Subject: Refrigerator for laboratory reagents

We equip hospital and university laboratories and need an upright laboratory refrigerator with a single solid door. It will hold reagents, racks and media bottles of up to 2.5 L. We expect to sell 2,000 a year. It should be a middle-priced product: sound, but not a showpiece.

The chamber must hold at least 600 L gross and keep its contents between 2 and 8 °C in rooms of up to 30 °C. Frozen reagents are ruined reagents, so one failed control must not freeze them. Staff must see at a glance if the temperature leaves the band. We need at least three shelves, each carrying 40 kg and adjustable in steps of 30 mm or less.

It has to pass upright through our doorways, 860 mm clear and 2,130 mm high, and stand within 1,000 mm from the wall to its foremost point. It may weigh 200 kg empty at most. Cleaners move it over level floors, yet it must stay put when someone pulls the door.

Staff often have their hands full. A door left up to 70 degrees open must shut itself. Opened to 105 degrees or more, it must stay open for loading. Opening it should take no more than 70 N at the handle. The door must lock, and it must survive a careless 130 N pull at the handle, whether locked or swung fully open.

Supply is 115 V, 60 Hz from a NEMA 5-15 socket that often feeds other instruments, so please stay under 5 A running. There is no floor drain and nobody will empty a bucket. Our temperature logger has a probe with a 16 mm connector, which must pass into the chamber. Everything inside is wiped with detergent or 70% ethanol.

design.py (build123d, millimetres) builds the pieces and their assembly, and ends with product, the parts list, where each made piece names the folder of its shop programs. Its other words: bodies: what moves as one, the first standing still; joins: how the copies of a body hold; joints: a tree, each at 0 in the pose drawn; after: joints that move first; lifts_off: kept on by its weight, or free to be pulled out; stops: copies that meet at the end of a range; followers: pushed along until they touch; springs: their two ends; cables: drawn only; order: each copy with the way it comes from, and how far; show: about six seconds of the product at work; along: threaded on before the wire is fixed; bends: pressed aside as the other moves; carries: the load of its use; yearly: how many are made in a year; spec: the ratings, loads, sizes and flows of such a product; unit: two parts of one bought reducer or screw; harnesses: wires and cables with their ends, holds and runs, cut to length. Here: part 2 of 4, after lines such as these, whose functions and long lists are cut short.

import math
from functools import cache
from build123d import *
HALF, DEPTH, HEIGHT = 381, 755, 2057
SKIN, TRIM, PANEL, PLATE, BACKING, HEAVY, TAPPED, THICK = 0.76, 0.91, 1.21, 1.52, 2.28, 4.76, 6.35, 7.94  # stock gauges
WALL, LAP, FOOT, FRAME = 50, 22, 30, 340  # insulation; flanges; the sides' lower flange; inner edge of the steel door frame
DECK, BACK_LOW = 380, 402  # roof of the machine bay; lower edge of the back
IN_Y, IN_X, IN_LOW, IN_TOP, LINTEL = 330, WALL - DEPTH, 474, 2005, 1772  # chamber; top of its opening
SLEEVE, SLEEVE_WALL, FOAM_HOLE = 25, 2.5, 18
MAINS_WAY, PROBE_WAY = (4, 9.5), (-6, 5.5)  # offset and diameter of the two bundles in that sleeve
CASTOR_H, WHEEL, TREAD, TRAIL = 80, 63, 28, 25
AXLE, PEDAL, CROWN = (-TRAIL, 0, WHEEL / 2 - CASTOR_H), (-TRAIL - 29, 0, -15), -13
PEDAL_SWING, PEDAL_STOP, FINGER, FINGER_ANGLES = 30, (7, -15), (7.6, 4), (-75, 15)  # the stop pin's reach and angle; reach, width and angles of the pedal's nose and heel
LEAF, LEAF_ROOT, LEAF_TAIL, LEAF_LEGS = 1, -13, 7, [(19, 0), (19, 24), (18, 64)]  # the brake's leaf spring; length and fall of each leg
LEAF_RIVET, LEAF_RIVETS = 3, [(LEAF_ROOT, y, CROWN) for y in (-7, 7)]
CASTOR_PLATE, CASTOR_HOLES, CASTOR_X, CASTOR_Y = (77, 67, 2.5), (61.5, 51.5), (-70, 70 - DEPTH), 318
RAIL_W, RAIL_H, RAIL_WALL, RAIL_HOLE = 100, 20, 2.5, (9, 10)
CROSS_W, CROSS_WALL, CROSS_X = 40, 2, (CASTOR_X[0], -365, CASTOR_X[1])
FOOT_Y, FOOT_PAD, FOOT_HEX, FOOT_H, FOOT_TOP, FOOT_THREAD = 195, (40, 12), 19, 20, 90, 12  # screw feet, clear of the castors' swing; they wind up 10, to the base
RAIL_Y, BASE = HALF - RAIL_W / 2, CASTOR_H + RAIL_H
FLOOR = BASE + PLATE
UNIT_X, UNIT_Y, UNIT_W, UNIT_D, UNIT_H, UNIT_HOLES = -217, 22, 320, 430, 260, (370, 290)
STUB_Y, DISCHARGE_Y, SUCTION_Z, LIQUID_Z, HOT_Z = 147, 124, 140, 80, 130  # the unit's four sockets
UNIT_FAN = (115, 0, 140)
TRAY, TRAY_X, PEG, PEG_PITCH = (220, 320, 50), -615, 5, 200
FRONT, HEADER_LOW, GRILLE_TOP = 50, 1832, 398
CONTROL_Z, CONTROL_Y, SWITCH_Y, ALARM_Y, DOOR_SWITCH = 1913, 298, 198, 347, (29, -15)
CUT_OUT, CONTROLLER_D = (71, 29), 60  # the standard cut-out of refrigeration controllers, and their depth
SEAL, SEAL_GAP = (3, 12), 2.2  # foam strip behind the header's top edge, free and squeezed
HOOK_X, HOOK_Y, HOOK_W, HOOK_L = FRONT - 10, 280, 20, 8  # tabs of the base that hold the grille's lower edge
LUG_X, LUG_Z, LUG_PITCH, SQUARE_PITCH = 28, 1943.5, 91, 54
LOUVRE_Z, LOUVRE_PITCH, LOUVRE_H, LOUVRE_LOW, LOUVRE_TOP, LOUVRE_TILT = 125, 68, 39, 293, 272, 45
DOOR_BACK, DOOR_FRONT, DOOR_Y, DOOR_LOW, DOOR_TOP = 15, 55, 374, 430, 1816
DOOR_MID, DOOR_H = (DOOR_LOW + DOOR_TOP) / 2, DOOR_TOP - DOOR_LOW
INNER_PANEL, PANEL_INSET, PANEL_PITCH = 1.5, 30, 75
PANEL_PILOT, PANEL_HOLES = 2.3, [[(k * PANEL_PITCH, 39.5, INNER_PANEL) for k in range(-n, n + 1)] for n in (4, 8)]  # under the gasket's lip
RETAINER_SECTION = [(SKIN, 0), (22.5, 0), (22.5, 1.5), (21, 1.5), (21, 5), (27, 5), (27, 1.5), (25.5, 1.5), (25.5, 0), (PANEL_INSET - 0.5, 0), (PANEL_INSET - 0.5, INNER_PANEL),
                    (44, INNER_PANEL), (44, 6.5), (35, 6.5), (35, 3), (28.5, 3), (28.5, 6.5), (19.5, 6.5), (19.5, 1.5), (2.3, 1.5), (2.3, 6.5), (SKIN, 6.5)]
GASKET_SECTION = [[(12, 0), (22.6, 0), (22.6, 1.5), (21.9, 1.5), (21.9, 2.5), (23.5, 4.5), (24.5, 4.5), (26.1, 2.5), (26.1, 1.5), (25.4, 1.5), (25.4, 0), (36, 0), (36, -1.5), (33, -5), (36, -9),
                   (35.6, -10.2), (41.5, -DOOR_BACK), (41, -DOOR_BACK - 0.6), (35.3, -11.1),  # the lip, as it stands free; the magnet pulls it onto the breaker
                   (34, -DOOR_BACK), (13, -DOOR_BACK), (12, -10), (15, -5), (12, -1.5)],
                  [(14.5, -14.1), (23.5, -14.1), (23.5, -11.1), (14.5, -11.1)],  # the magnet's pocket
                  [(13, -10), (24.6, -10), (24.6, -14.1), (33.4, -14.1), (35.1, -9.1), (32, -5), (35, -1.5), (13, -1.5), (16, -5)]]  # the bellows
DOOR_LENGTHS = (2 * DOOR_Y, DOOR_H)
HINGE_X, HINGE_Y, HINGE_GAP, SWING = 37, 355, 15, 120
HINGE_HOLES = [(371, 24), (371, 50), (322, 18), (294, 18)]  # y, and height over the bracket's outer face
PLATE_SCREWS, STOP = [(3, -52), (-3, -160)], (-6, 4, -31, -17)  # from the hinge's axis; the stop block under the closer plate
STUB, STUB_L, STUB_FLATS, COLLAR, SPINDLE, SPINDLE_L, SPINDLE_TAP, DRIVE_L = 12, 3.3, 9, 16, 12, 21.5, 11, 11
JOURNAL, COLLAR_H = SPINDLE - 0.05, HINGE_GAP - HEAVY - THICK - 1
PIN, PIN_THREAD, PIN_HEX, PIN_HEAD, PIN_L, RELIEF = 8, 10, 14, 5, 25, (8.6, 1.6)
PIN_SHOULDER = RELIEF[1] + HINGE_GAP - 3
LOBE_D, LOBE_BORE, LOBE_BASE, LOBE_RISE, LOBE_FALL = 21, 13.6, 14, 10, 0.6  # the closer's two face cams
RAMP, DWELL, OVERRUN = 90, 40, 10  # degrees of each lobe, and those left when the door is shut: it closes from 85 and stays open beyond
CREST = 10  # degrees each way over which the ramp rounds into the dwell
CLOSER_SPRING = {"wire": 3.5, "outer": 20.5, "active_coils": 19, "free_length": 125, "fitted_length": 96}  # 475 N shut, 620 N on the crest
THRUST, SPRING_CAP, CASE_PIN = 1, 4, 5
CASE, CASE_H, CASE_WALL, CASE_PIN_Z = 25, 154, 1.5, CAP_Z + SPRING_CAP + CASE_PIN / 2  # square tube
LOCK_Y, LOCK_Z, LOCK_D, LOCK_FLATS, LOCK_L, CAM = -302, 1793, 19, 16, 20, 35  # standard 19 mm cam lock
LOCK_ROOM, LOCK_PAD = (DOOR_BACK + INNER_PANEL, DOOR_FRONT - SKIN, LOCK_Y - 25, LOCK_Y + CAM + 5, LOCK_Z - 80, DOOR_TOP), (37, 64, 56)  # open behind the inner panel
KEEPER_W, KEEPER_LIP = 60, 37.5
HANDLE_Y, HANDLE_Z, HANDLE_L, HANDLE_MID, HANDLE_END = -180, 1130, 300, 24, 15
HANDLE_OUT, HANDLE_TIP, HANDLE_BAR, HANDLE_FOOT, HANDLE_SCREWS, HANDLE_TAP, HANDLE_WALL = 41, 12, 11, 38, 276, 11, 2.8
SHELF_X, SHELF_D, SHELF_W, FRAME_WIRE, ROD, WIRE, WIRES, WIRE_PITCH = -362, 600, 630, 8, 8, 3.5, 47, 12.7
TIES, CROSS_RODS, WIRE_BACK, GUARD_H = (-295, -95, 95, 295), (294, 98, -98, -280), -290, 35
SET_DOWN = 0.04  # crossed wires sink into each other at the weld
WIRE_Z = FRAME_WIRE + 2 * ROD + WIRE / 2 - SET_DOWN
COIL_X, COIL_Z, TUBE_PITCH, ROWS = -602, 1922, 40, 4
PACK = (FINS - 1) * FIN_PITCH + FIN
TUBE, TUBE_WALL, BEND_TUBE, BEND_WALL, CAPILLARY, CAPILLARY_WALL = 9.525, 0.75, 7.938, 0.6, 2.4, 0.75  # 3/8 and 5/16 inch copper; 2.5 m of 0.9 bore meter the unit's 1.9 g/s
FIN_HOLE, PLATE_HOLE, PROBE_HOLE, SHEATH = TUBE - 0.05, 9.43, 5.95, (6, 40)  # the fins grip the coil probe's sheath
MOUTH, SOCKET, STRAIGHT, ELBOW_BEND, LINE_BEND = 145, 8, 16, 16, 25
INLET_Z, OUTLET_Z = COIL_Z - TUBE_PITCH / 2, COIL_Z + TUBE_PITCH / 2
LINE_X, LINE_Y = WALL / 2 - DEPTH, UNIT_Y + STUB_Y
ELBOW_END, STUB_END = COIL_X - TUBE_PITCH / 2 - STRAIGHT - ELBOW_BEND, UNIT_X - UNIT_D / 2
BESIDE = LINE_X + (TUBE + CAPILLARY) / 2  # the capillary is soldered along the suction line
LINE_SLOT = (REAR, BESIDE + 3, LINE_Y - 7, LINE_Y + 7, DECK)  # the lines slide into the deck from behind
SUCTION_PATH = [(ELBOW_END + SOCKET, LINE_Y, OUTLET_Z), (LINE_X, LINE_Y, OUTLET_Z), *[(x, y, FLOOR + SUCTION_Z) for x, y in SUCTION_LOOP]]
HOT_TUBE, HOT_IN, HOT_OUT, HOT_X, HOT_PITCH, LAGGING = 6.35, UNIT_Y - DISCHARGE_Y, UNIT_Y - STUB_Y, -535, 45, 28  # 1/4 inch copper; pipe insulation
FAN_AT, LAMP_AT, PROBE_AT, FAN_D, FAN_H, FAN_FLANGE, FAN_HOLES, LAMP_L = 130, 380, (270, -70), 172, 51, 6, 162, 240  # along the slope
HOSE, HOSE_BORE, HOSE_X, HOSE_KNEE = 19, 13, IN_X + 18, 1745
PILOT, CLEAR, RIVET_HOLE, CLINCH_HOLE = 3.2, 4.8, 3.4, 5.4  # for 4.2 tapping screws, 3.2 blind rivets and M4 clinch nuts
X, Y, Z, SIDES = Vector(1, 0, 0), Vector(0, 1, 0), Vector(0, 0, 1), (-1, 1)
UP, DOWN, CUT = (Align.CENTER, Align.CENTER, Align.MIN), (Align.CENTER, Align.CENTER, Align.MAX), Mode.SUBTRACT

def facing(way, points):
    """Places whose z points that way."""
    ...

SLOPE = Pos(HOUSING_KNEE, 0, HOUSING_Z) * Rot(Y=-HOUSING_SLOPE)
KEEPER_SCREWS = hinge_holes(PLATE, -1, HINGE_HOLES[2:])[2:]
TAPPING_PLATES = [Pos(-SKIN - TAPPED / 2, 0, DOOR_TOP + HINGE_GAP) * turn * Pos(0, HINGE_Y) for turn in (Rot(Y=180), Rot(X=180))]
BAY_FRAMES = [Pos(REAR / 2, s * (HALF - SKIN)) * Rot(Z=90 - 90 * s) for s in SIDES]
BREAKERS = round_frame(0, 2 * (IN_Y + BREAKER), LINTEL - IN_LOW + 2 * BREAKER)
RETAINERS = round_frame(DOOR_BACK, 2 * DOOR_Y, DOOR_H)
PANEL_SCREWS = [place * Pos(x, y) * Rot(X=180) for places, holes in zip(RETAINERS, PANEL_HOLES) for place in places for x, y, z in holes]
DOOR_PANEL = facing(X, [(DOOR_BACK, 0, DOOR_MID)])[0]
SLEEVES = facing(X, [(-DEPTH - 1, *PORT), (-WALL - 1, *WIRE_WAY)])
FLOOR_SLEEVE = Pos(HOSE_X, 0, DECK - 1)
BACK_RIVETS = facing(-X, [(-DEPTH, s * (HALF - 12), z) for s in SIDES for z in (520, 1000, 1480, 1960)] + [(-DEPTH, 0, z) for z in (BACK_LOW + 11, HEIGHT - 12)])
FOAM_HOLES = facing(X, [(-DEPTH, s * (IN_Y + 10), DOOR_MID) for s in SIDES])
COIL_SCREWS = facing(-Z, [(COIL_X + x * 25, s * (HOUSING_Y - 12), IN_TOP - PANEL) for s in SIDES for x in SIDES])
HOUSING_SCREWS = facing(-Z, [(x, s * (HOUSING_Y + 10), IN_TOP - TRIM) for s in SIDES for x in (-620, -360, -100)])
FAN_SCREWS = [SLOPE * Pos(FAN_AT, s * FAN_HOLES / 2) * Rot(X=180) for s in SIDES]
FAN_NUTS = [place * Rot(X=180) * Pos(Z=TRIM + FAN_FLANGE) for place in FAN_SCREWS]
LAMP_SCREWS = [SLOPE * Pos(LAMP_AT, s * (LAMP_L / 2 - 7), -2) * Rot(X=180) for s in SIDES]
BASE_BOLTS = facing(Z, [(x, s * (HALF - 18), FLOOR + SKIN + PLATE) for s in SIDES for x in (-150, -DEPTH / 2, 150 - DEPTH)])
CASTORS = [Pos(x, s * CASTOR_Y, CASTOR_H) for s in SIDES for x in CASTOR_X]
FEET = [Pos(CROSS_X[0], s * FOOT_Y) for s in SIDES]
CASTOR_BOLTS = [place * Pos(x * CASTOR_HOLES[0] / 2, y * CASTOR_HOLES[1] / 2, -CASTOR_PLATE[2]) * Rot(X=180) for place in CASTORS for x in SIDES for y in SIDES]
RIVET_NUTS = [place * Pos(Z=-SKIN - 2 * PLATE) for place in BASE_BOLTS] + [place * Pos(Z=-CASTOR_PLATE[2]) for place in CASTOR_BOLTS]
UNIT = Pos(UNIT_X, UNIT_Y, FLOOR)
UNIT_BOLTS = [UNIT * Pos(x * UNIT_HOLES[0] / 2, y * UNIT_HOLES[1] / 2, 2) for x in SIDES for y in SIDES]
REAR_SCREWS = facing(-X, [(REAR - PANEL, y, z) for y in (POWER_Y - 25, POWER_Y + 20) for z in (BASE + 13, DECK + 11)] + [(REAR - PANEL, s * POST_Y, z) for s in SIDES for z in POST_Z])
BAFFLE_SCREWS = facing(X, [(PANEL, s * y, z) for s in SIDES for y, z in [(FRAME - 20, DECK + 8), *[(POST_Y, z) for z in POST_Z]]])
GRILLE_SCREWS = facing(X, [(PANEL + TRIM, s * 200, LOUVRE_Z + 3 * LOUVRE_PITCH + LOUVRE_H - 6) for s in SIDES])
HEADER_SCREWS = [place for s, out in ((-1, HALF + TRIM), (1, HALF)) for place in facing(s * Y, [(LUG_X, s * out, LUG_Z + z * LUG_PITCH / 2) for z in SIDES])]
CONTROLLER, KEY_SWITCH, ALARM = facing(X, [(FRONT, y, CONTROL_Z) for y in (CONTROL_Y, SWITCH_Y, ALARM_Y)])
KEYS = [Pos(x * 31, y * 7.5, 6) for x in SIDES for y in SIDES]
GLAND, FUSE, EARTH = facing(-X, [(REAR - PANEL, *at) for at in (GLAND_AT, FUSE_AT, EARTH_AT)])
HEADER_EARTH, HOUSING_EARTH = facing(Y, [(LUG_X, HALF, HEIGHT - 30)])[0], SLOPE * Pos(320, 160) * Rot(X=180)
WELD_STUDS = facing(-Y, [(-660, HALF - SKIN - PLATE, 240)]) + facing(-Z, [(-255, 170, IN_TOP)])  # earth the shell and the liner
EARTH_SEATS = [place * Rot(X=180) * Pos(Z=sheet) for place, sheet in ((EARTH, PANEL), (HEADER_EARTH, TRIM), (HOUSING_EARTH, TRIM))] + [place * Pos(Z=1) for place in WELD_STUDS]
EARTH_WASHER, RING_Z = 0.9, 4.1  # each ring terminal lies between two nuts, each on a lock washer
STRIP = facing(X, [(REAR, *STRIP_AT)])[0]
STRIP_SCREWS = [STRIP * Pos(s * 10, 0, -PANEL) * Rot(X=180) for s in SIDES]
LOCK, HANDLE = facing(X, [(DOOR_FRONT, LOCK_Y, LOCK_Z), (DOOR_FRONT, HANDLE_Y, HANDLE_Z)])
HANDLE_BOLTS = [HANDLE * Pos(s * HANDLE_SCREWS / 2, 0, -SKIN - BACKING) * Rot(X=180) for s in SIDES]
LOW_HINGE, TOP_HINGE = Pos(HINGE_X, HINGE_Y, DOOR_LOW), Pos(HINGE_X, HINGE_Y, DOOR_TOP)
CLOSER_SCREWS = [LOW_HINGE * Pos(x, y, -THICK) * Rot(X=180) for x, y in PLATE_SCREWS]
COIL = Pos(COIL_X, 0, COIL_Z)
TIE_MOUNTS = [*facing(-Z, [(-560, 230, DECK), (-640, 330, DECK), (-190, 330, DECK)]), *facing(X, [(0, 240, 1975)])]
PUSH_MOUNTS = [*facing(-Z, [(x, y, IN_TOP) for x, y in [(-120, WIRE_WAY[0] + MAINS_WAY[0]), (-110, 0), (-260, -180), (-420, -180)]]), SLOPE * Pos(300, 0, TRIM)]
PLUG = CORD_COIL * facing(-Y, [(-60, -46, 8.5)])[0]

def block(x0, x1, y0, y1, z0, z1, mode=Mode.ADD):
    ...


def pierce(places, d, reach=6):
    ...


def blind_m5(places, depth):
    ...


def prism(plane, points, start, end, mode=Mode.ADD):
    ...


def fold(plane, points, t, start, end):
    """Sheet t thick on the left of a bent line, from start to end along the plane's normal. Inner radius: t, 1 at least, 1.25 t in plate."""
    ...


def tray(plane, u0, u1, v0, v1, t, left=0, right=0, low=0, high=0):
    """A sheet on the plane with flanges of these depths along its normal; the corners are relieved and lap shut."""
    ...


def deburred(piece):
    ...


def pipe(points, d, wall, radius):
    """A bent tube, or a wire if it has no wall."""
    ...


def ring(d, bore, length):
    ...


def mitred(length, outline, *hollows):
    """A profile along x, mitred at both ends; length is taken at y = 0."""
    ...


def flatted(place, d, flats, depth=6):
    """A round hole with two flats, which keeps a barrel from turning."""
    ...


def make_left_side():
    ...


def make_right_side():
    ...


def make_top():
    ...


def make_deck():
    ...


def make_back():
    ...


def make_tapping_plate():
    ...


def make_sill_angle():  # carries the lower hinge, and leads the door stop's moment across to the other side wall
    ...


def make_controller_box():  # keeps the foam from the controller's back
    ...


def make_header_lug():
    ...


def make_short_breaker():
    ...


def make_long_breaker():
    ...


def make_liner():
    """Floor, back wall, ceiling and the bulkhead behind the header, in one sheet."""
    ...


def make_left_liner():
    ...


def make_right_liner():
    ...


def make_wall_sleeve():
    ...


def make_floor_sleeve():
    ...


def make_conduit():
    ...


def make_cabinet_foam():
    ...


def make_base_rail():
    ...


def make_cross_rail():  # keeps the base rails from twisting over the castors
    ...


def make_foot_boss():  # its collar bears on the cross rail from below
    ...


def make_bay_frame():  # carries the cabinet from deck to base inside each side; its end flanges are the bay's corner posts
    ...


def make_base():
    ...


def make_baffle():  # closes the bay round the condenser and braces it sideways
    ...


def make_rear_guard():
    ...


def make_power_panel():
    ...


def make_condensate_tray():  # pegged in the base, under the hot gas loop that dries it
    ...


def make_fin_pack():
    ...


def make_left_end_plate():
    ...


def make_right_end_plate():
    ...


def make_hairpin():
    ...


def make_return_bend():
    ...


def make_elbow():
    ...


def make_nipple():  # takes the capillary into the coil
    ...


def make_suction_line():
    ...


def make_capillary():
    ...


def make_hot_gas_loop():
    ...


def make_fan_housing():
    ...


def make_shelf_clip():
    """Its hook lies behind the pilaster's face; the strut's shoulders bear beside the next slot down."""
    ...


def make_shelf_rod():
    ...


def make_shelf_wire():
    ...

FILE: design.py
# ---- Header and grille

def make_header():
    with BuildPart() as header:
        tray(Plane((FRONT, 0, 0), -Y, -X), -HALF, HALF, HEADER_LOW, HEIGHT, TRIM, FRONT, FRONT, FRONT, FRONT - SEAL_GAP - 2.5)
        fold(Plane.XZ, [(10, HEIGHT), (SEAL_GAP, HEIGHT), (SEAL_GAP, HEIGHT - SEAL[1] - 3)], TRIM, TRIM + 0.4 - HALF, HALF - TRIM - 0.4)  # presses on the seal
        with Locations(CONTROLLER):
            Box(*CUT_OUT, 4, mode=CUT)
        flatted(KEY_SWITCH, LOCK_D, LOCK_FLATS)
        pierce([ALARM], 10.2)
        pierce([HEADER_EARTH], 4.5)
        pierce(HEADER_SCREWS, CLEAR)
        with Locations(*[(LUG_X - 12.5, -HALF, LUG_Z + s * SQUARE_PITCH / 2) for s in SIDES]):
            Box(6, 4, 7, mode=CUT)
        with Locations((LUG_X, -HALF, LUG_Z)):  # for a remote alarm socket
            Box(10, 4, 40, mode=CUT)
        with Locations((*DOOR_SWITCH, HEADER_LOW)):
            Box(26, 16, 4, mode=CUT)
        block(0, HINGE_X + 9.5, HINGE_Y - 10, HINGE_Y + 10, HEADER_LOW, HEADER_LOW + TRIM, CUT)  # clears the top pin
    return header.part


def make_blanking_plate():
    with BuildPart() as plate:
        with BuildSketch():
            RectangleRounded(18, LUG_PITCH + 18, 3)
            with GridLocations(0, LUG_PITCH, 1, 2):
                Circle(CLEAR / 2, mode=CUT)
        extrude(amount=TRIM)
    return plate.part


def make_grille():
    edge, tilt, root = PANEL + 2.5, math.radians(LOUVRE_TILT), LOUVRE_TOP - 2
    with BuildPart() as blade:
        reach = LOUVRE_H - 1
        fold(Plane.XZ, [(0, -3), (0, 0), (-reach * math.sin(tilt), reach * math.cos(tilt))], TRIM, -LOUVRE_LOW, LOUVRE_LOW)
        half = [(root, -9), (root, 1), (LOUVRE_LOW - 1, 1), (LOUVRE_TOP - 1, LOUVRE_H)]  # slit at both lower corners to clear the die
        prism(Plane((0, 0, 0), Y, (math.cos(tilt), 0, math.sin(tilt))), half + [(-y, h) for y, h in half[::-1]], -9, 9, Mode.INTERSECT)
    with BuildPart() as grille:
        tray(Plane((FRONT, 0, 0), -Y, -X), -HALF, HALF, BASE - TRIM, GRILLE_TOP, TRIM, *[FRONT - edge] * 4)
        fold(Plane.XZ, [(10, GRILLE_TOP), (PANEL, GRILLE_TOP), (PANEL, GRILLE_TOP - 44)], TRIM, -LOUVRE_LOW, LOUVRE_LOW)  # lip, screwed through the top louvre
        for s in SIDES:
            block(0, 12, s * 307, s * 346, GRILLE_TOP - TRIM, GRILLE_TOP, CUT)
            with Locations((HOOK_X - PLATE / 2, s * HOOK_Y, BASE)):
                Box(PLATE + 0.8, HOOK_W + 2, 4, mode=CUT)
        for z in range(LOUVRE_Z, LOUVRE_Z + 4 * LOUVRE_PITCH, LOUVRE_PITCH):
            half = [(LOUVRE_LOW + 1, z - 1.3), (LOUVRE_TOP, z + LOUVRE_H)]
            prism(Plane.YZ, half + [(-y, h) for y, h in half[::-1]], FRONT - TRIM, FRONT, CUT)
            add(Pos(FRONT, 0, z) * blade.part)
        pierce(GRILLE_SCREWS, CLEAR)
    return grille.part


def make_keeper():
    top, low = HEADER_LOW - 0.5, DOOR_TOP - 11
    with BuildPart() as keeper:
        middle = (KEEPER_SCREWS[0].position.Y + KEEPER_SCREWS[1].position.Y) / 2
        fold(Plane.XZ, [(KEEPER_LIP, DOOR_TOP + 5), (KEEPER_LIP, top), (0, top), (0, low)], PLATE, -middle - KEEPER_W / 2, -middle + KEEPER_W / 2)
        pierce(KEEPER_SCREWS, 5.5)
    return keeper.part


# ---- Door

def closer_room():
    with Locations(LOW_HINGE):
        Box(CASE + 1, CASE + 5, CASE_H + 3, align=UP, mode=CUT)


@cache
def make_door_skin():
    with BuildPart() as skin:
        tray(Plane((DOOR_FRONT, 0, 0), -Y, -X), -DOOR_Y, DOOR_Y, DOOR_LOW, DOOR_TOP, SKIN, *[DOOR_FRONT - DOOR_BACK] * 4)
        flatted(LOCK, LOCK_D, LOCK_FLATS)
        block(DOOR_FRONT - LOCK_L - 3.5, DOOR_FRONT - LOCK_L + 1, LOCK_Y - 10, LOCK_Y + CAM - 4, DOOR_TOP - SKIN, DOOR_TOP, CUT)  # the cam rises through it
        pierce(HANDLE_BOLTS, 5.5)
        pierce(CLOSER_SCREWS, 8.4, 2 * THICK)
        closer_room()
        pierce([TOP_HINGE], PIN + 2.4)
    return skin.part


@cache
def retainer(k):
    with BuildPart() as strip:
        add(mitred(DOOR_LENGTHS[k], RETAINER_SECTION))
        pierce(facing(Z, PANEL_HOLES[k]), PANEL_PILOT)
    return strip.part


def make_short_retainer():
    return retainer(0)


def make_long_retainer():
    return retainer(1)


def make_short_gasket():
    return mitred(DOOR_LENGTHS[0], *GASKET_SECTION)


def make_long_gasket():
    return mitred(DOOR_LENGTHS[1], *GASKET_SECTION)


def make_magnet(length):
    return mitred(length, GASKET_SECTION[1])


def make_inner_panel():  # braces the door against twist, and comes off to reach the handle's screws and the lock
    with BuildPart() as panel:
        Box(2 * (DOOR_Y - PANEL_INSET), DOOR_H - 2 * PANEL_INSET, INNER_PANEL, align=UP)
        pierce([(DOOR_PANEL.inverse() * place).position for place in PANEL_SCREWS], 3.8)
    return panel.part


@cache
def make_handle_plate():
    with BuildPart() as plate:
        with BuildSketch():
            RectangleRounded(HANDLE_L + 20, 50, 4)
            with GridLocations(HANDLE_SCREWS, 0, 2, 1):
                Circle(2.75, mode=CUT)
        extrude(amount=-BACKING)
    return plate.part


def make_socket_plate():  # takes the bush inside the door's top
    with BuildPart() as plate:
        with BuildSketch():
            with Locations((0, -25)):
                RectangleRounded(28, 80, 3)
            Circle(PIN / 2 + 1, mode=CUT)
        extrude(amount=-BACKING)
    return plate.part


def make_nut_plate():
    with BuildPart() as plate:
        with BuildSketch():
            with Locations((1, -104)):
                RectangleRounded(30, 136, 3)
            with Locations(*PLATE_SCREWS):
                Circle(4, mode=CUT)
        extrude(amount=THICK)
    return plate.part


def make_lock_pad():  # fills the way to the lock
    with BuildPart() as pad:
        Box(*LOCK_PAD, align=UP)
    return pad.part


@cache
def make_door_foam():  # rigid polyurethane, as in the cabinet, with wells for the closer, the lock and the handle's screws
    with BuildPart() as foam:
        block(DOOR_BACK + INNER_PANEL, DOOR_FRONT - SKIN, SKIN - DOOR_Y, DOOR_Y - SKIN, DOOR_LOW + SKIN, DOOR_TOP - SKIN)
        chamfer(foam.edges().group_by(Axis.X)[-1], 2)
        add([place * mitred(length, RETAINER_SECTION[:1] + RETAINER_SECTION[9:]) for places, length in zip(RETAINERS, DOOR_LENGTHS) for place in places], mode=CUT)
        add([HANDLE * Pos(Z=-SKIN) * make_handle_plate(), TOP_HINGE * Pos(Z=-SKIN) * make_socket_plate(), LOW_HINGE * Pos(Z=SKIN) * make_nut_plate()], mode=CUT)
        block(*LOCK_ROOM, CUT)
        closer_room()
        pierce(HANDLE_BOLTS, 14, WALL)
        pierce([TOP_HINGE], PIN + 2, 13)
        pierce(CLOSER_SCREWS, 8, 21)
    return Part() + foam.solids().sort_by(SortBy.VOLUME)[-1]


def arch(half, end, middle):
    """All under an arc that is end high at both ends of the handle's span and middle high between them."""
    with BuildPart() as part:
        with BuildSketch(Plane.XZ):
            with BuildLine():
                ThreePointArc((-half, end), (0, middle), (half, end))
                Polyline((half, end), (half, -5), (-half, -5), (-half, end))
            make_face()
        extrude(amount=HANDLE_MID, both=True)
    return part.part


def bow(inset):
    """The handle's outside, or with an inset the hollow in its back."""
    half, end, mid = HANDLE_L / 2 - inset, HANDLE_END / 2 - inset, HANDLE_MID / 2 + 1 - inset
    with BuildPart() as part:
        with BuildSketch():
            with BuildLine():
                for s in SIDES:
                    ThreePointArc((-half, s * end), (0, s * mid), (half, s * end))
                    Line((s * half, -end), (s * half, end))
            make_face()
            fillet(vertices(), 5 - inset)
        extrude(amount=HANDLE_OUT + 1, taper=1.5)
        add(arch(HANDLE_L / 2 + 1, HANDLE_TIP - inset, HANDLE_OUT - inset), mode=Mode.INTERSECT)
        if not inset:
            fillet(part.faces().sort_by(Axis.Z)[-1].edges(), 2.5)
    return part.part


def handle_hollow():
    """What the die's core forms: the gap for the fingers, the hollow of the back with a rib at each screw, and two holes."""
    with BuildPart() as hollow:
        add(bow(HANDLE_WALL))
        for x in (-HANDLE_SCREWS / 2, HANDLE_SCREWS / 2):
            prism(Plane.XZ, [(x - 5, 0), (x + 5, 0), (x + 5.6, 20), (x - 5.6, 20)], -HANDLE_MID, HANDLE_MID, CUT)
        fillet(hollow.edges().filter_by_position(Axis.Z, 0.1, HANDLE_OUT), 0.8)
        with GridLocations(HANDLE_SCREWS, 0, 2, 1):
            Cone(2.05, 1.85, HANDLE_TAP + 1, align=UP)
        add(arch(HANDLE_L / 2 - HANDLE_FOOT, 0, HANDLE_OUT - HANDLE_BAR))
    return hollow.part


def make_handle(tapped=True):  # zinc die casting
    with BuildPart() as handle:
        add(bow(0))
        add(handle_hollow(), mode=CUT)
        if tapped:
            blind_m5([Pos(s * HANDLE_SCREWS / 2, 0) for s in SIDES], HANDLE_TAP)
    return handle.part


# ---- Hinges and closer

def hinge_bracket(way):
    """An angle with a strap beside the gasket; the origin is on the hinge's axis, in its outer face. The lower one has a horn for the stop."""
    wall, inner, outer = -HINGE_X, -52, 24
    horn = [(-10, -34), (-10, -14), (0, -12), *[Vector(STOP[1], y).rotate(Axis.Z, SWING) for y in (-8, STOP[2] + 1)], (20, 26), (0, 26)]
    with BuildPart() as bracket:
        fold(Plane.XZ, [(wall, way * 58), (wall, 0), (20, 0)][::way], HEAVY, -30, -inner)
        with BuildSketch():
            Polygon((wall, inner), (wall + 14, inner), *(horn if way > 0 else [(6, -10.4), (4, 11.3)]), (wall + 14, outer), (wall, outer), align=None)
            Circle(12)
        extrude(amount=60, both=True, mode=Mode.INTERSECT)
        block(wall, 0, inner, 8.5, way * 26, way * 60, CUT)
        pierce(facing(X, [(wall, y - HINGE_Y, way * up) for y, up in HINGE_HOLES[:3]]), 5.5)
        if way > 0:
            flatted(Location(), STUB, STUB_FLATS)
        else:
            pierce([Location()], PIN_THREAD)
    return bracket.part


def make_lower_bracket():
    return hinge_bracket(1)


def make_upper_bracket():
    return hinge_bracket(-1)


def make_top_pin():
    with BuildPart() as pin:
        with BuildSketch():
            RegularPolygon(PIN_HEX / 2, 6, major_radius=False)
        extrude(amount=PIN_HEAD)
        Cylinder(PIN_THREAD / 2, PIN_SHOULDER, align=DOWN)  # M10 x 1, locked by a nut under the bracket
        Cylinder(PIN / 2 - 0.05, PIN_L, align=DOWN)
        chamfer(pin.edges().sort_by(Axis.Z)[0], 0.8)
        add(Pos(Z=-RELIEF[1]) * ring(PIN_HEX, *RELIEF), mode=CUT)
    return pin.part


def make_spindle():  # stands fast in the lower bracket and holds the cam
    with BuildPart() as spindle:
        Cylinder(STUB / 2, STUB_L, align=DOWN)
        Box(STUB_FLATS, STUB, 2 * STUB_L, mode=Mode.INTERSECT)
        Cylinder(COLLAR / 2, COLLAR_H, align=UP)
        Cylinder(JOURNAL / 2, SPINDLE_L, align=UP)
        chamfer(spindle.edges().sort_by(Axis.Z)[-1], 0.5)
        for s in SIDES:
            block(s * STUB_FLATS / 2, s * SPINDLE, -SPINDLE, SPINDLE, SPINDLE_L - DRIVE_L, SPINDLE_L, CUT)
        blind_m5([Pos(Z=-STUB_L)], SPINDLE_TAP)
    return spindle.part


def make_closer_plate():
    with BuildPart() as plate:
        with BuildSketch():
            Polygon((-14, 16), (-14, -172), (6, -172), (15, -40), (15, 16), align=None)
            fillet(vertices(), 3)
            Circle(SPINDLE / 2 + 1, mode=CUT)
            with Locations(*PLATE_SCREWS):
                Circle(4.2, mode=CUT)
        extrude(amount=-THICK)
    return plate.part


def make_stop_block():  # meets the bracket's horn face to face
    with BuildPart() as stop:
        block(*STOP, -2 * THICK, -THICK)
    return stop.part


def make_closer_tube():  # turns the slider with the door
    with BuildPart() as tube:
        with BuildSketch():
            RectangleRounded(CASE, CASE, 1.5 * CASE_WALL)
            RectangleRounded(CASE - 2 * CASE_WALL, CASE - 2 * CASE_WALL, 0.5 * CASE_WALL, mode=CUT)
        extrude(amount=CASE_H)
        pierce(facing(Y, [(0, 0, CASE_PIN_Z)]), CASE_PIN, CASE)
    return tube.part


def over_lobe():
    """All that lies over a lobe's face. The face is level along each radius, so that the cams bear across their whole width."""
    up, down = LOBE_RISE / RAMP, LOBE_FALL / DWELL
    with BuildPart() as part:
        for angle in range(-RAMP - CREST, DWELL + CREST, CREST // 2):
            height = min(up * angle, -down * angle) - (up + down) * max(CREST - abs(angle), 0) ** 2 / (4 * CREST)
            with BuildSketch(Plane.XZ.rotated((0, 0, angle))):
                with Locations((LOBE_BORE / 4, LOBE_BASE + LOBE_RISE + height)):
                    Rectangle(LOBE_D / 2, 2 * LOBE_RISE, align=Align.MIN)
        loft()
    return part.part


def lobes(turn=0):
    """A round foot with two lobes, each a ramp up to a rounded crest and a dwell that falls a little beyond it."""
    with BuildPart(mode=Mode.PRIVATE) as lobe:
        with BuildSketch(Plane.XY.offset(LOBE_BASE)):
            with BuildLine():
                outer = CenterArc((0, 0), LOBE_D / 2 - 0.2, -RAMP, RAMP + DWELL)
                inner = CenterArc((0, 0), LOBE_BORE / 2, -RAMP, RAMP + DWELL)
                for k in (0, 1):
                    Line(outer @ k, inner @ k)
            make_face()
        extrude(amount=LOBE_RISE + 1, taper=1.5)
        add(over_lobe(), mode=CUT)
    Cone(LOBE_D / 2 + 0.2, LOBE_D / 2, LOBE_BASE, align=UP)
    with PolarLocations(0, 2, turn):
        add(lobe.part)


def make_closer_cam():  # hardened steel casting, greased
    with BuildPart() as cam:
        lobes()
        with BuildSketch():
            Circle(SPINDLE / 2 + 0.15)
            Rectangle(STUB_FLATS + 0.3, COLLAR, mode=Mode.INTERSECT)
        extrude(amount=LOBE_BASE, mode=CUT)
    return cam.part


def make_closer_slider():  # hardened steel casting; its four greased ribs run in the corners of the tube
    with BuildPart() as slider:
        with BuildSketch():
            with PolarLocations(0, 2, 45, 180):
                Rectangle(2 * CASE, 4)
            RectangleRounded(CASE - 2 * CASE_WALL - 0.3, CASE - 2 * CASE_WALL - 0.3, 1, mode=Mode.INTERSECT)
        extrude(amount=LOBE_BASE, taper=0.5)
        lobes(RAMP - OVERRUN)
        fillet(slider.edges().filter_by_position(Axis.Z, 1, LOBE_BASE - 1).filter_by(Edge.is_interior), 0.8)  # the ribs' roots
        Hole(LOBE_BORE / 2 - 0.1)
    return slider.part


def make_closer_spring():
    return ring(CLOSER_SPRING["outer"], CLOSER_SPRING["outer"] - 2 * CLOSER_SPRING["wire"], CLOSER_SPRING["fitted_length"])


# ---- Bought parts, to their outside sizes

def make_screw(d, length, head, high, tip=0):
    """A pan or button head screw; a tapping screw has a tip."""
    with BuildPart() as screw:
        Cylinder(head / 2, high, align=UP)
        fillet(screw.edges().sort_by(Axis.Z)[-1], 0.6 * high)
        Cylinder(d / 2, length - tip, align=DOWN)
        if tip:
            with Locations((0, 0, -length)):
                Cone(0.4, d / 2, tip, align=UP)
        with Locations((0, 0, high)):
            with PolarLocations(0, 2, angular_range=180):
                Box(d, d / 5, high, mode=CUT)
    return screw.part


def make_bolt(d, length, flats, high, flange=0):
    with BuildPart() as bolt:
        with BuildSketch():
            RegularPolygon(flats / 2, 6, major_radius=False)
        extrude(amount=high)
        Cylinder(d / 2, length, align=DOWN)
        if flange:
            Cylinder(flange / 2, 1, align=UP)
    return bolt.part


def make_cap_screw(d, length, head):
    with BuildPart() as screw:
        Cylinder(head / 2, d, align=UP)
        Cylinder(d / 2, length, align=DOWN)
        with BuildSketch(Plane.XY.offset(d)):
            RegularPolygon(3 * d / 8, 6, major_radius=False)
        extrude(amount=-d / 2, mode=CUT)
    return screw.part


def make_nut(d, flats, high, insert=0):
    with BuildPart() as nut:
        with BuildSketch():
            RegularPolygon(flats / 2, 6, major_radius=False)
            Circle(d / 2, mode=CUT)
        extrude(amount=high)
        if insert:
            add(Pos(Z=high) * ring(0.94 * flats, d, insert))
    return nut.part


@cache
def make_rivet_nut():
    """M6, as set, with its small head sunk in the rail."""
    with BuildPart() as nut:
        Cone(4.45, 4.95, 0.5, align=DOWN)
        Cylinder(4.45, 11.7, align=DOWN)
        with Locations((0, 0, -RAIL_WALL)):
            Cylinder(6, 1.2, align=DOWN)
        CounterBoreHole(3, 3.6, 5.2)
    return nut.part


def make_stopper(d, head, length):
    with BuildPart() as stopper:
        Cylinder(head / 2, 3, align=UP)
        Cylinder(d / 2, length, align=DOWN)
        Cylinder(d / 2 - 3.5, length, align=DOWN, mode=CUT)
    return stopper.part


def make_hose_clip():
    with BuildPart() as clip:
        Cylinder(HOSE / 2 + 0.6, 9)
        block(HOSE / 2, HOSE / 2 + 8, -10, 10, -4.5, 4.5)  # worm housing
        Hole(HOSE / 2)
    return clip.part


def make_rivet(grip):
    with BuildPart() as rivet:
        Cone(3.35, 1.8, 1.3, align=UP)
        Cylinder(1.6, grip, align=DOWN)
        with Locations((0, 0, -grip)):
            Cone(1.7, 2.3, 3.2, align=DOWN)
    return rivet.part


def make_bush(bore, length, flange):
    with BuildPart() as bush:
        Cylinder(flange / 2, 1, align=UP)
        Cylinder(bore / 2 + 1, length - 1, align=DOWN)
        Hole(bore / 2)
        fillet(bush.edges().filter_by(GeomType.CIRCLE).group_by(Axis.Z)[-1].sort_by(SortBy.RADIUS)[0], 0.9)
    return bush.part


@cache
def make_castor_plate():
    with BuildPart() as plate:
        with BuildSketch():
            RectangleRounded(*CASTOR_PLATE[:2], 6)
            with GridLocations(*CASTOR_HOLES, 2, 2):
                Circle(3.3, mode=CUT)
        extrude(amount=-CASTOR_PLATE[2])
        Cylinder(22, 7, align=DOWN)  # upper ball race
        Cylinder(5, 13, align=DOWN)  # king pin
    return plate.part


@cache
def make_castor_fork():
    with BuildPart() as fork:
        with BuildSketch(Plane.XZ):
            with Locations((AXLE[0], AXLE[2])):
                Circle(10)
            with Locations((PEDAL[0], PEDAL[2]), (17, -16)):
                Circle(5.5)
            make_hull()
        extrude(amount=TREAD / 2 + 4.5, both=True)
        block(-WHEEL, WHEEL, -TREAD / 2 - 2, TREAD / 2 + 2, -CASTOR_H, CROWN, CUT)
        block(-WHEEL, -TRAIL, -TREAD / 2 - 2, TREAD / 2 + 2, -CASTOR_H, 0, CUT)
        with Locations((0, 0, -7.1)):
            Cylinder(24, 5.9, align=DOWN)  # lower ball race
        pierce([Pos(Z=-10)], 10.2)
        for at, d in ((AXLE, 8), (PEDAL, 4), (Pos(PEDAL) * Rot(Y=-PEDAL_STOP[1]) * Pos(X=PEDAL_STOP[0]), 3)):
            with Locations(at):
                Cylinder(d / 2, TREAD + 14, rotation=(90, 0, 0))
        with Locations(*LEAF_RIVETS):
            Cylinder(LEAF_RIVET / 2, LEAF, align=DOWN)
            with Locations((0, 0, -LEAF)):
                Cylinder(LEAF_RIVET, 1.2, align=DOWN)
    return fork.part


@cache
def make_castor_wheel():
    with BuildPart() as wheel:
        with Locations(*facing(Y, [AXLE])):
            Cylinder(WHEEL / 2, TREAD)
            fillet(wheel.edges().filter_by(GeomType.CIRCLE), 4)
            Cylinder(9, TREAD + 3.6)
            Hole(4.1)
    return wheel.part


@cache
def make_castor_pedal():
    """Released, its heel lies on the fork's stop pin; set, its nose has passed the leaf's knee and meets that pin."""
    with BuildPart() as pedal:
        with BuildSketch(Plane.XZ):
            with Locations((PEDAL[0], PEDAL[2])):
                Circle(4)
                with Locations((-36, -4)):
                    Circle(1.3)
                make_hull()
                for angle in FINGER_ANGLES:
                    with PolarLocations(FINGER[0] / 2, 1, angle):
                        SlotCenterToCenter(*FINGER)
                Circle(2.1, mode=CUT)
        extrude(amount=TREAD / 2 + 1.6, both=True)
    return pedal.part


@cache
def make_castor_leaf_spring():
    """Hardened after forming. It holds the pedal up; the pedal's nose bends it down until its last leg presses on the tread."""
    line = [Vector(LEAF_ROOT, CROWN)]
    for length, fall in LEAF_LEGS:
        line.append(line[-1] - length * X.rotate(Axis.Z, fall))
    with BuildPart() as leaf:
        fold(Plane.XZ, [(LEAF_ROOT + LEAF_TAIL, CROWN), *line[1:]], LEAF, -TREAD / 2, TREAD / 2)
        pierce(LEAF_RIVETS, LEAF_RIVET)
    return leaf.part

def make_screw_foot():
    """Pad, hexagon and stud, as it stands on the floor."""
    with BuildPart() as foot:
        Cylinder(FOOT_PAD[0] / 2, FOOT_PAD[1], align=UP)
        with BuildSketch():
            RegularPolygon(FOOT_HEX / 2, 6, major_radius=False)
        extrude(amount=FOOT_H)
        Cylinder(FOOT_THREAD / 2, FOOT_TOP, align=UP)
    return foot.part


def make_condenser():
    """The condensing unit's frame, with the finned condenser, the shroud and the fan motor."""
    front, side = UNIT_D / 2, UNIT_W / 2
    with BuildPart() as frame:
        fold(Plane.YZ, [(-side, 0), (32 - side, 0), (32 - side, 18), (side - 32, 18), (side - 32, 0), (side, 0)], 2, -front, front)
        pierce([UNIT.inverse() * place for place in UNIT_BOLTS], 8.5)
        block(front - 96, front - 8, 40 - side, side - 40, 20, UNIT_H)
        with Locations((front - 38, 0, UNIT_FAN[2])):
            with GridLocations(1, 8, 1, 28):
                Box(62, 6, UNIT_H - 40, mode=CUT)
        with Locations(*facing(X, [UNIT_FAN])):
            Cylinder(104, 66, mode=CUT)
            with Locations((0, 0, -14)):
                Cylinder(38, 45, align=DOWN)
                Cylinder(3, 26, align=UP)
                with Locations((0, 0, -3)):
                    Box(14, UNIT_H - 20, 3, align=DOWN)
    return frame.part


def make_rotor(d, hub, high, bore):
    with BuildPart() as rotor:
        with PolarLocations(d / 4 + hub / 4 - 3, 5):
            Box(d / 2 - hub / 2, 1.7 * high, 1.5, rotation=(32, 0, 0))
        Cylinder(d / 2, high, mode=Mode.INTERSECT)
        Cylinder(hub / 2, high)
        Hole(bore / 2)
    return rotor.part


def make_compressor():
    with BuildPart() as compressor:
        with BuildSketch(Pos(-37, 0, 36)):
            Ellipse(80, 102)
        extrude(amount=180)
        fillet(compressor.edges().filter_by(GeomType.ELLIPSE), 28)
        with Locations((-37, 0, 20)):
            with GridLocations(128, 173, 2, 2):
                Cylinder(10, 14, align=UP)  # rubber feet
        block(-112, 38, -97, 97, 33, 37)
        block(-143, -103, -31, 31, 120, 176)  # start relay and terminals
    return compressor.part


def make_unit_pipes():
    end, coil = -UNIT_D / 2, (UNIT_D / 2 - 38, 40 - UNIT_W / 2)
    with BuildPart() as pipes:
        add(pipe([(-37, -102, HOT_Z), (-37, -DISCHARGE_Y, HOT_Z), (end, -DISCHARGE_Y, HOT_Z)], 6.4, 0, 12))
        add(pipe([(*coil, HOT_Z), (coil[0], -STUB_Y, HOT_Z), (end, -STUB_Y, HOT_Z)], 6.4, 0, 12))
        with Locations(*facing(X, [(end, -y, HOT_Z) for y in (DISCHARGE_Y, STUB_Y)])):  # sockets for the hot gas loop
            Cylinder(4, SOCKET + 4, align=UP)
            Cylinder(HOT_TUBE / 2 + 0.05, SOCKET + 2, align=UP, mode=CUT)
        add(pipe([(*coil, LIQUID_Z), (coil[0], -STUB_Y, LIQUID_Z), (end, -STUB_Y, LIQUID_Z)], 6.4, 0, 12))
        add(pipe([(-37, 102, SUCTION_Z), (-37, STUB_Y, SUCTION_Z), (end, STUB_Y, SUCTION_Z)], TUBE + 1.7, 0, 12))
        with Locations(*facing(X, [(-100, -STUB_Y, LIQUID_Z)])):
            Cylinder(10, 90)  # drier
        pierce(facing(X, [(end, -STUB_Y, LIQUID_Z)]), CAPILLARY + 0.1, SOCKET + 2)
        pierce(facing(X, [(end, STUB_Y, SUCTION_Z)]), TUBE + 0.1, SOCKET + 2)
    return pipes.part


def make_line_insulation():
    with BuildPart() as sleeve:
        add(pipe([(LINE_X, LINE_Y, DECK), *SUCTION_PATH[2:-1], (STUB_END - 40, *SUCTION_PATH[-1][1:])], LAGGING, (LAGGING - TUBE) / 2, LINE_BEND))
        block(BESIDE - 1.5, BESIDE + 1.5, LINE_Y - LAGGING, LINE_Y + 1.5, 325, DECK, CUT)  # slit for the capillary
    return sleeve.part


def make_coil_insulation():
    with BuildPart() as sleeve:
        add(ring(LAGGING, TUBE - 0.3, ELBOW_END + SOCKET - IN_X))
        block(-LAGGING, 0, -0.2, 0.2, 0, DEPTH, CUT)  # slit, so that it goes on after brazing
    return sleeve.part


def make_line_putty():
    with BuildPart() as putty:
        block(*LINE_SLOT, BACK_LOW + 4)
        for x, d in ((LINE_X, TUBE), (BESIDE, CAPILLARY)):
            pierce([Pos(x, LINE_Y, DECK)], d + 0.1, WALL)
    return putty.part


def make_wire_putty():
    with BuildPart() as putty:
        Cylinder(SLEEVE / 2 - SLEEVE_WALL - 0.05, 20, align=UP)
        for x, d in (MAINS_WAY, PROBE_WAY):
            pierce([Pos(x, 0)], d, 20)
    return putty.part


def make_fan_frame():
    with BuildPart() as frame:
        Cylinder(FAN_D / 2, FAN_H, align=UP)
        Box(150, FAN_D, FAN_H, align=UP, mode=Mode.INTERSECT)
        add(Pos(Z=FAN_FLANGE) * ring(FAN_D, 152, FAN_H - 2 * FAN_FLANGE), mode=CUT)
        Hole(73)
        with Locations((0, 0, FAN_H)):
            Cylinder(30, 6, align=DOWN)
            with PolarLocations(50, 3):
                Box(48, 7, 5, align=DOWN)
            Cylinder(3, FAN_H - 5, align=DOWN)
        pierce([Pos(0, s * FAN_HOLES / 2) for s in SIDES], 4.3, FAN_H)
    return frame.part


def make_lamp():
    with BuildPart() as lamp:
        Box(32, LAMP_L - 34, 16, align=DOWN)
        fillet(lamp.edges().group_by(Axis.Z)[0], 7)
        Box(32, LAMP_L, 2, align=DOWN)
        Cylinder(5, 5, align=UP)  # outlet of the leads
        pierce([Pos(0, s * (LAMP_L / 2 - 7)) for s in SIDES], CLEAR)
    return lamp.part


def make_probe():
    with BuildPart() as probe:
        Cylinder(5, 3, align=UP)
        Cylinder(2.5, 18, align=UP)
        Cylinder(3.05, PANEL, align=DOWN)
        with Locations((0, 0, -PANEL)):
            Cone(2.5, 3.5, 3, align=DOWN)  # barb
        Cylinder(2.5, 28, align=DOWN)
    return probe.part


def make_coil_probe():
    with BuildPart() as probe:
        Cylinder(SHEATH[0] / 2, SHEATH[1], align=DOWN)
        fillet(probe.edges().sort_by(Axis.Z)[0], 2)
    return probe.part


def make_low_limit():
    with BuildPart() as thermostat:
        with BuildSketch():
            SlotOverall(42, 22, rotation=90)
            with GridLocations(0, 32, 1, 2):
                Circle(RIVET_HOLE / 2, mode=CUT)
        extrude(amount=1)
        Cylinder(10, 16, align=UP)
        Cylinder(8, 4, align=DOWN)  # sensing cap
    return thermostat.part


def make_grommet():
    with BuildPart() as grommet:
        add(Pos(Z=-PANEL - 2) * ring(12, 5, PANEL + 4))
        add(Pos(Z=-PANEL) * ring(12, 8, PANEL), mode=CUT)
    return grommet.part


def make_clinch_nut():
    with BuildPart() as nut:
        Cylinder(4, 2, align=UP)
        Cylinder(CLINCH_HOLE / 2, 0.9, align=DOWN)
        Hole(2)
    return nut.part


def make_closer_pin():
    with BuildPart() as pin:
        Cylinder(CASE_PIN / 2, CASE + 3, align=DOWN)
        chamfer(pin.edges().filter_by(GeomType.CIRCLE), 1, 0.5)
        Hole(CASE_PIN / 2 - 1)
        block(-0.3, 0.3, -CASE_PIN, 0, -CASE - 3, 0, CUT)
    return pin.part


def make_weld_stud():
    with BuildPart() as stud:
        Cylinder(2.75, 1, align=UP)
        Cylinder(2, 12, align=UP)
    return stud.part


def make_barrel():
    """Of the cam lock and of the key switch."""
    with BuildPart() as barrel:
        Cylinder(LOCK_D / 2, LOCK_L, align=DOWN)
        Box(LOCK_FLATS, LOCK_D, 2 * LOCK_L, mode=Mode.INTERSECT)
        Cylinder(11.5, 2.5, align=UP)
        chamfer(barrel.edges().group_by(Axis.Z)[-1], 1)
        Hole(6.55)
    return barrel.part


def make_plug(length):
    with BuildPart() as plug:
        with Locations((0, 0, 2.5)):
            Cylinder(6.5, length + 2.5, align=DOWN)
            Box(7.8, 2.3, 33, mode=CUT)  # keyway
    return plug.part


def make_cam():
    with BuildPart() as cam:
        with BuildSketch():
            with Locations((CAM / 2 - 4, 0)):
                RectangleRounded(CAM + 8, 16, 4)
        extrude(amount=-2)
        Cylinder(4, 5.5, align=DOWN)  # its screw
    return cam.part


def make_contact_block():
    with BuildPart() as contacts:
        block(-7.5, 7.5, -5.5, 5.5, -LOCK_L - 11, -LOCK_L)
    return contacts.part


def make_controller():
    with BuildPart() as case:
        Box(78, 35, 7, align=UP)
        fillet(case.edges().filter_by(Axis.Z), 3)
        chamfer(case.edges().group_by(Axis.Z)[-1], 1)
        Box(CUT_OUT[0] - 0.4, CUT_OUT[1] - 0.4, CONTROLLER_D, align=DOWN)
        add(make_display(), mode=CUT)
        with Locations(*KEYS):
            Box(8.4, 10.4, 3, mode=CUT)
    return case.part


def make_controller_clip():
    with BuildPart() as clip:
        Box(CUT_OUT[0] + 4, CUT_OUT[1] + 4, 10, align=DOWN)
        Box(CUT_OUT[0] - 0.4, CUT_OUT[1] - 0.4, 10, align=DOWN, mode=CUT)
    return clip.part


def make_controller_key():
    with BuildPart() as key:
        with BuildSketch(Plane.XY.offset(-1)):
            RectangleRounded(8.2, 10.2, 2)
        extrude(amount=3)
    return key.part


def make_display():
    with BuildPart() as display:
        block(-23, 23, -11, 11, 6.4, 7)
    return display.part


def make_bushing(d, head, high, length, bore=0):
    """A round part for a panel hole: lamp, fuse holder or gland."""
    with BuildPart() as bushing:
        Cylinder(head / 2, high, align=UP)
        fillet(bushing.edges().sort_by(Axis.Z)[-1], min(high / 2, head / 3))
        Cylinder(d / 2, length, align=DOWN)
        if bore:
            Hole(bore / 2)
    return bushing.part


def make_door_switch():
    with BuildPart() as switch:
        Box(34, 28, 7, align=DOWN)
        Box(25.8, 15.8, 20, align=UP)
        for s in SIDES:  # snap wings
            prism(Plane.XZ, [(s * 12, TRIM), (s * 13.6, TRIM), (s * 12, 12)], -4, 4)
        Box(14.2, 10.2, 22, mode=CUT)
    return switch.part


def make_plunger():
    low = DOOR_TOP - HEADER_LOW
    with BuildPart() as plunger:
        prism(Plane.XZ, [(-7, low), (-4, low), (7, low + 7), (7, 10), (-7, 10)], -5, 5)
    return plunger.part


def make_terminal_strip():
    with BuildPart() as strip:
        Box(38, 8, 3, align=UP)
        with GridLocations(10, 0, 4, 1):
            Box(4.2, 20, 15, align=UP)
        with GridLocations(10, 14, 4, 2):
            Box(8.6, 6, 15, align=UP)
        pierce([Pos(s * 10, 0) for s in SIDES], 3.2)
    return strip.part


def make_tie_mount(side, barbed=False):
    with BuildPart() as mount:
        Box(side, side, 1.5, align=UP)
        if barbed:
            Cylinder(3.05, 1, align=DOWN)
            with Locations((0, 0, -1)):
                Cone(2.5, 3.5, 3, align=DOWN)
        Box(9, 9, 5, align=UP)
        with Locations((0, 0, 2.5)):
            Box(10, 4.5, 2, mode=CUT)
            Box(4.5, 10, 2, mode=CUT)
    return mount.part


def make_mains_plug():  # NEMA 5-15P
    with BuildPart() as plug:
        with BuildSketch():
            RectangleRounded(26, 27, 8)
        extrude(amount=-26)
        Cylinder(6, 46, align=DOWN)
        with Locations((-6.35, 5.2), (6.35, 5.2)):
            Box(1.52, 6.35, 17.5, align=UP)
        with Locations((0, -6.7)):
            Cylinder(2.375, 20.6, align=UP)
    return plug.part


if __name__ == "__main__":
    tapper, button, rivet = make_screw(4.2, 9.5, 8, 3.4, 3.4), make_screw(5, 12, 9.5, 2.75), make_rivet(2 * SKIN)
    bolt, wall_rivet, clip, rod, wire = make_bolt(6, 16, 10, 4), make_rivet(TRIM + SKIN), make_shelf_clip(), make_shelf_rod(), make_shelf_wire()
    lock_nut, mouth = make_nut(LOCK_D, 22, 3), MOUTH - SOCKET
    rods = [Pos(0, y, FRAME_WIRE + ROD / 2) for y in TIES] + [Pos(x, 0, FRAME_WIRE + 1.5 * ROD) * Rot(Z=90) for x in CROSS_RODS]
    rods.append(Pos(WIRE_BACK - (WIRE + ROD) / 2 + SET_DOWN, 0, WIRE_Z + GUARD_H - ROD / 2) * Rot(Z=90))
    assembly = Compound(children=[
        Location() * deburred(make_left_side()),  # Left side-1
        Location() * deburred(make_right_side()),  # Right side-1
        Location() * deburred(make_top()),  # Top-1
        Location() * make_deck(),  # Deck-1
        Location() * deburred(make_back()),  # Back-1
        *[place * make_tapping_plate() for place in TAPPING_PLATES],  # Tapping plate
        Location() * make_sill_angle(),  # Sill angle-1
        Location() * make_controller_box(),  # Controller box-1
        *[place * make_bay_frame() for place in BAY_FRAMES],  # Bay frame
        *[Pos(0, s * (HALF - TRIM), LUG_Z) * Rot(X=90 + 90 * s) * make_header_lug() for s in SIDES],  # Header lug
        *[place * make_short_breaker() for place in BREAKERS[0]],  # Short breaker
        *[place * make_long_breaker() for place in BREAKERS[1]],  # Long breaker
        Location() * make_liner(),  # Liner-1
        Location() * make_left_liner(),  # Left liner-1
        Location() * make_right_liner(),  # Right liner-1
        *[place * make_wall_sleeve() for place in SLEEVES],  # Wall sleeve
        FLOOR_SLEEVE * make_floor_sleeve(),  # Floor sleeve-1
        Location() * make_conduit(),  # Conduit-1
        Location() * make_cabinet_foam(),  # Cabinet foam-1
        *[place * rivet for place in BACK_RIVETS],  # Back rivet
        SLEEVES[0] * Rot(X=180) * make_stopper(SLEEVE - 2 * SLEEVE_WALL + 1, 28, 20),  # Port plug-1
        *[place * Rot(X=180) * make_stopper(FOAM_HOLE + 1, 24, 4) for place in FOAM_HOLES],  # Foam plug
        Location() * deburred(make_base()),  # Base-1
        *[Pos(-DEPTH / 2, s * RAIL_Y, BASE - RAIL_H / 2) * Rot(Z=90 - 90 * s) * deburred(make_base_rail()) for s in SIDES],  # Base rail
        *[Pos(x, 0, BASE - RAIL_H / 2) * Rot(Z=90) * make_cross_rail() for x in CROSS_X],  # Cross rail
        *[place * make_rivet_nut() for place in RIVET_NUTS],  # Rivet nut
        *[place * bolt for place in BASE_BOLTS],  # Base bolt
        *[place * make_castor_plate() for place in CASTORS],  # Castor plate
        *[place * make_castor_fork() for place in CASTORS],  # Castor fork
        *[place * make_castor_wheel() for place in CASTORS],  # Castor wheel
        *[place * make_castor_pedal() for place in CASTORS],  # Castor pedal
        *[place * make_castor_leaf_spring() for place in CASTORS],  # Castor leaf spring
        *[place * bolt for place in CASTOR_BOLTS],  # Castor bolt
        *[place * Pos(Z=CASTOR_H) * make_foot_boss() for place in FEET],  # Foot boss
        *[place * make_screw_foot() for place in FEET],  # Screw foot
        UNIT * make_condenser(),  # Condenser-1
        UNIT * facing(X, [UNIT_FAN])[0] * make_rotor(200, 48, 22, 6.2),  # Condenser fan-1
        UNIT * make_compressor(),  # Compressor-1
        UNIT * make_unit_pipes(),  # Unit pipes-1
        *[place * make_bolt(8, 16, 13, 5.3) for place in UNIT_BOLTS],  # Unit bolt
        *[place * Pos(Z=-2 - PLATE) * Rot(X=180) * make_nut(8, 13, 6.8, 2.4) for place in UNIT_BOLTS],  # Unit nut
        Pos(TRAY_X, 0, FLOOR) * make_condensate_tray(),  # Condensate tray-1
        Location() * make_hot_gas_loop(),  # Hot gas loop-1
        Location() * make_baffle(),  # Baffle-1
        *[place * tapper for place in BAFFLE_SCREWS],  # Baffle screw
        Location() * deburred(make_rear_guard()),  # Rear guard-1
        Location() * deburred(make_power_panel()),  # Power panel-1
        *[place * tapper for place in REAR_SCREWS],  # Rear screw
        GLAND * make_bushing(16, 21, 25, 8, 8.4),  # Cord gland-1
        GLAND * Pos(Z=-PANEL - 5) * make_nut(16, 22, 5),  # Gland nut-1
        FUSE * make_bushing(12, 15, 10, 32),  # Fuse holder-1
        FUSE * Pos(Z=-PANEL - 3) * make_nut(12, 15, 3),  # Fuse nut-1
        *[place * make_screw(4, 16, 8, 3.1) for place in (EARTH, HEADER_EARTH, HOUSING_EARTH)],  # Earth stud
        *[place * make_weld_stud() for place in WELD_STUDS],  # Earth weld stud
        *[place * Pos(Z=z) * ring(7.6, 4.1, EARTH_WASHER) for place in EARTH_SEATS for z in (0, RING_Z + 1)],  # Earth washer
        *[place * Pos(Z=z + EARTH_WASHER) * make_nut(4, 7, 3.2) for place in EARTH_SEATS for z in (0, RING_Z + 1)],  # Earth nut
        STRIP * make_terminal_strip(),  # Terminal strip-1
        *[place * make_screw(3, 8, 5.6, 2.4) for place in STRIP_SCREWS],  # Strip screw
        *[place * Pos(Z=-PANEL - 3 - 2.4) * Rot(Z=90) * make_nut(3, 5.5, 2.4) for place in STRIP_SCREWS],  # Strip nut
        PLUG * make_mains_plug(),  # Mains plug-1
        *[place * make_tie_mount(28) for place in TIE_MOUNTS],  # Tie mount
        *[place * make_tie_mount(14, barbed=True) for place in PUSH_MOUNTS],  # Push mount
        COIL * Pos(0, PACK / 2) * Rot(X=90) * make_fin_pack(),  # Fin pack-1
        COIL * make_left_end_plate(),  # Left end plate-1
        COIL * make_right_end_plate(),  # Right end plate-1
        *[COIL * Pos(x * TUBE_PITCH / 2, MOUTH, z * TUBE_PITCH) * Rot(0, 90, 180) * make_hairpin() for x, z in ((-1, -1), (1, -1), (1, 1), (-1, 1))],  # Hairpin
        *[COIL * Pos(x * TUBE_PITCH, mouth, z * TUBE_PITCH) * Rot(Y=turn) * make_return_bend() for x, z, turn in ((0, -1.5, 0), (0.5, 0, 90), (0, 1.5, 0))],  # Return bend
        *[Pos(COIL_X - TUBE_PITCH / 2, mouth, z) * make_elbow() for z in (INLET_Z, OUTLET_Z)],  # Elbow
        Pos(ELBOW_END, LINE_Y, INLET_Z) * Rot(Y=-90) * make_nipple(),  # Nipple-1
        Location() * make_suction_line(),  # Suction line-1
        Location() * make_capillary(),  # Capillary-1
        Location() * make_line_insulation(),  # Line insulation-1
        *[place * make_coil_insulation() for place in facing(X, [(IN_X, LINE_Y, z) for z in (INLET_Z, OUTLET_Z)])],  # Coil insulation
        Location() * make_line_putty(),  # Line putty-1
        *[place * tapper for place in COIL_SCREWS],  # Coil screw
        Location() * make_fan_housing(),  # Fan housing-1
        *[place * tapper for place in HOUSING_SCREWS],  # Housing screw
        SLOPE * Pos(FAN_AT, 0, TRIM) * make_fan_frame(),  # Fan frame-1
        SLOPE * Pos(FAN_AT, 0, FAN_H / 2) * make_rotor(142, 60, 36, 6.2),  # Fan rotor-1
        *[place * make_screw(4, 16, 8, 3.1) for place in FAN_SCREWS],  # Fan screw
        *[place * make_nut(4, 7, 3.2, 1.8) for place in FAN_NUTS],  # Fan nut
        SLOPE * Pos(LAMP_AT, 0) * make_lamp(),  # Chamber lamp-1
        *[place * tapper for place in LAMP_SCREWS],  # Lamp screw
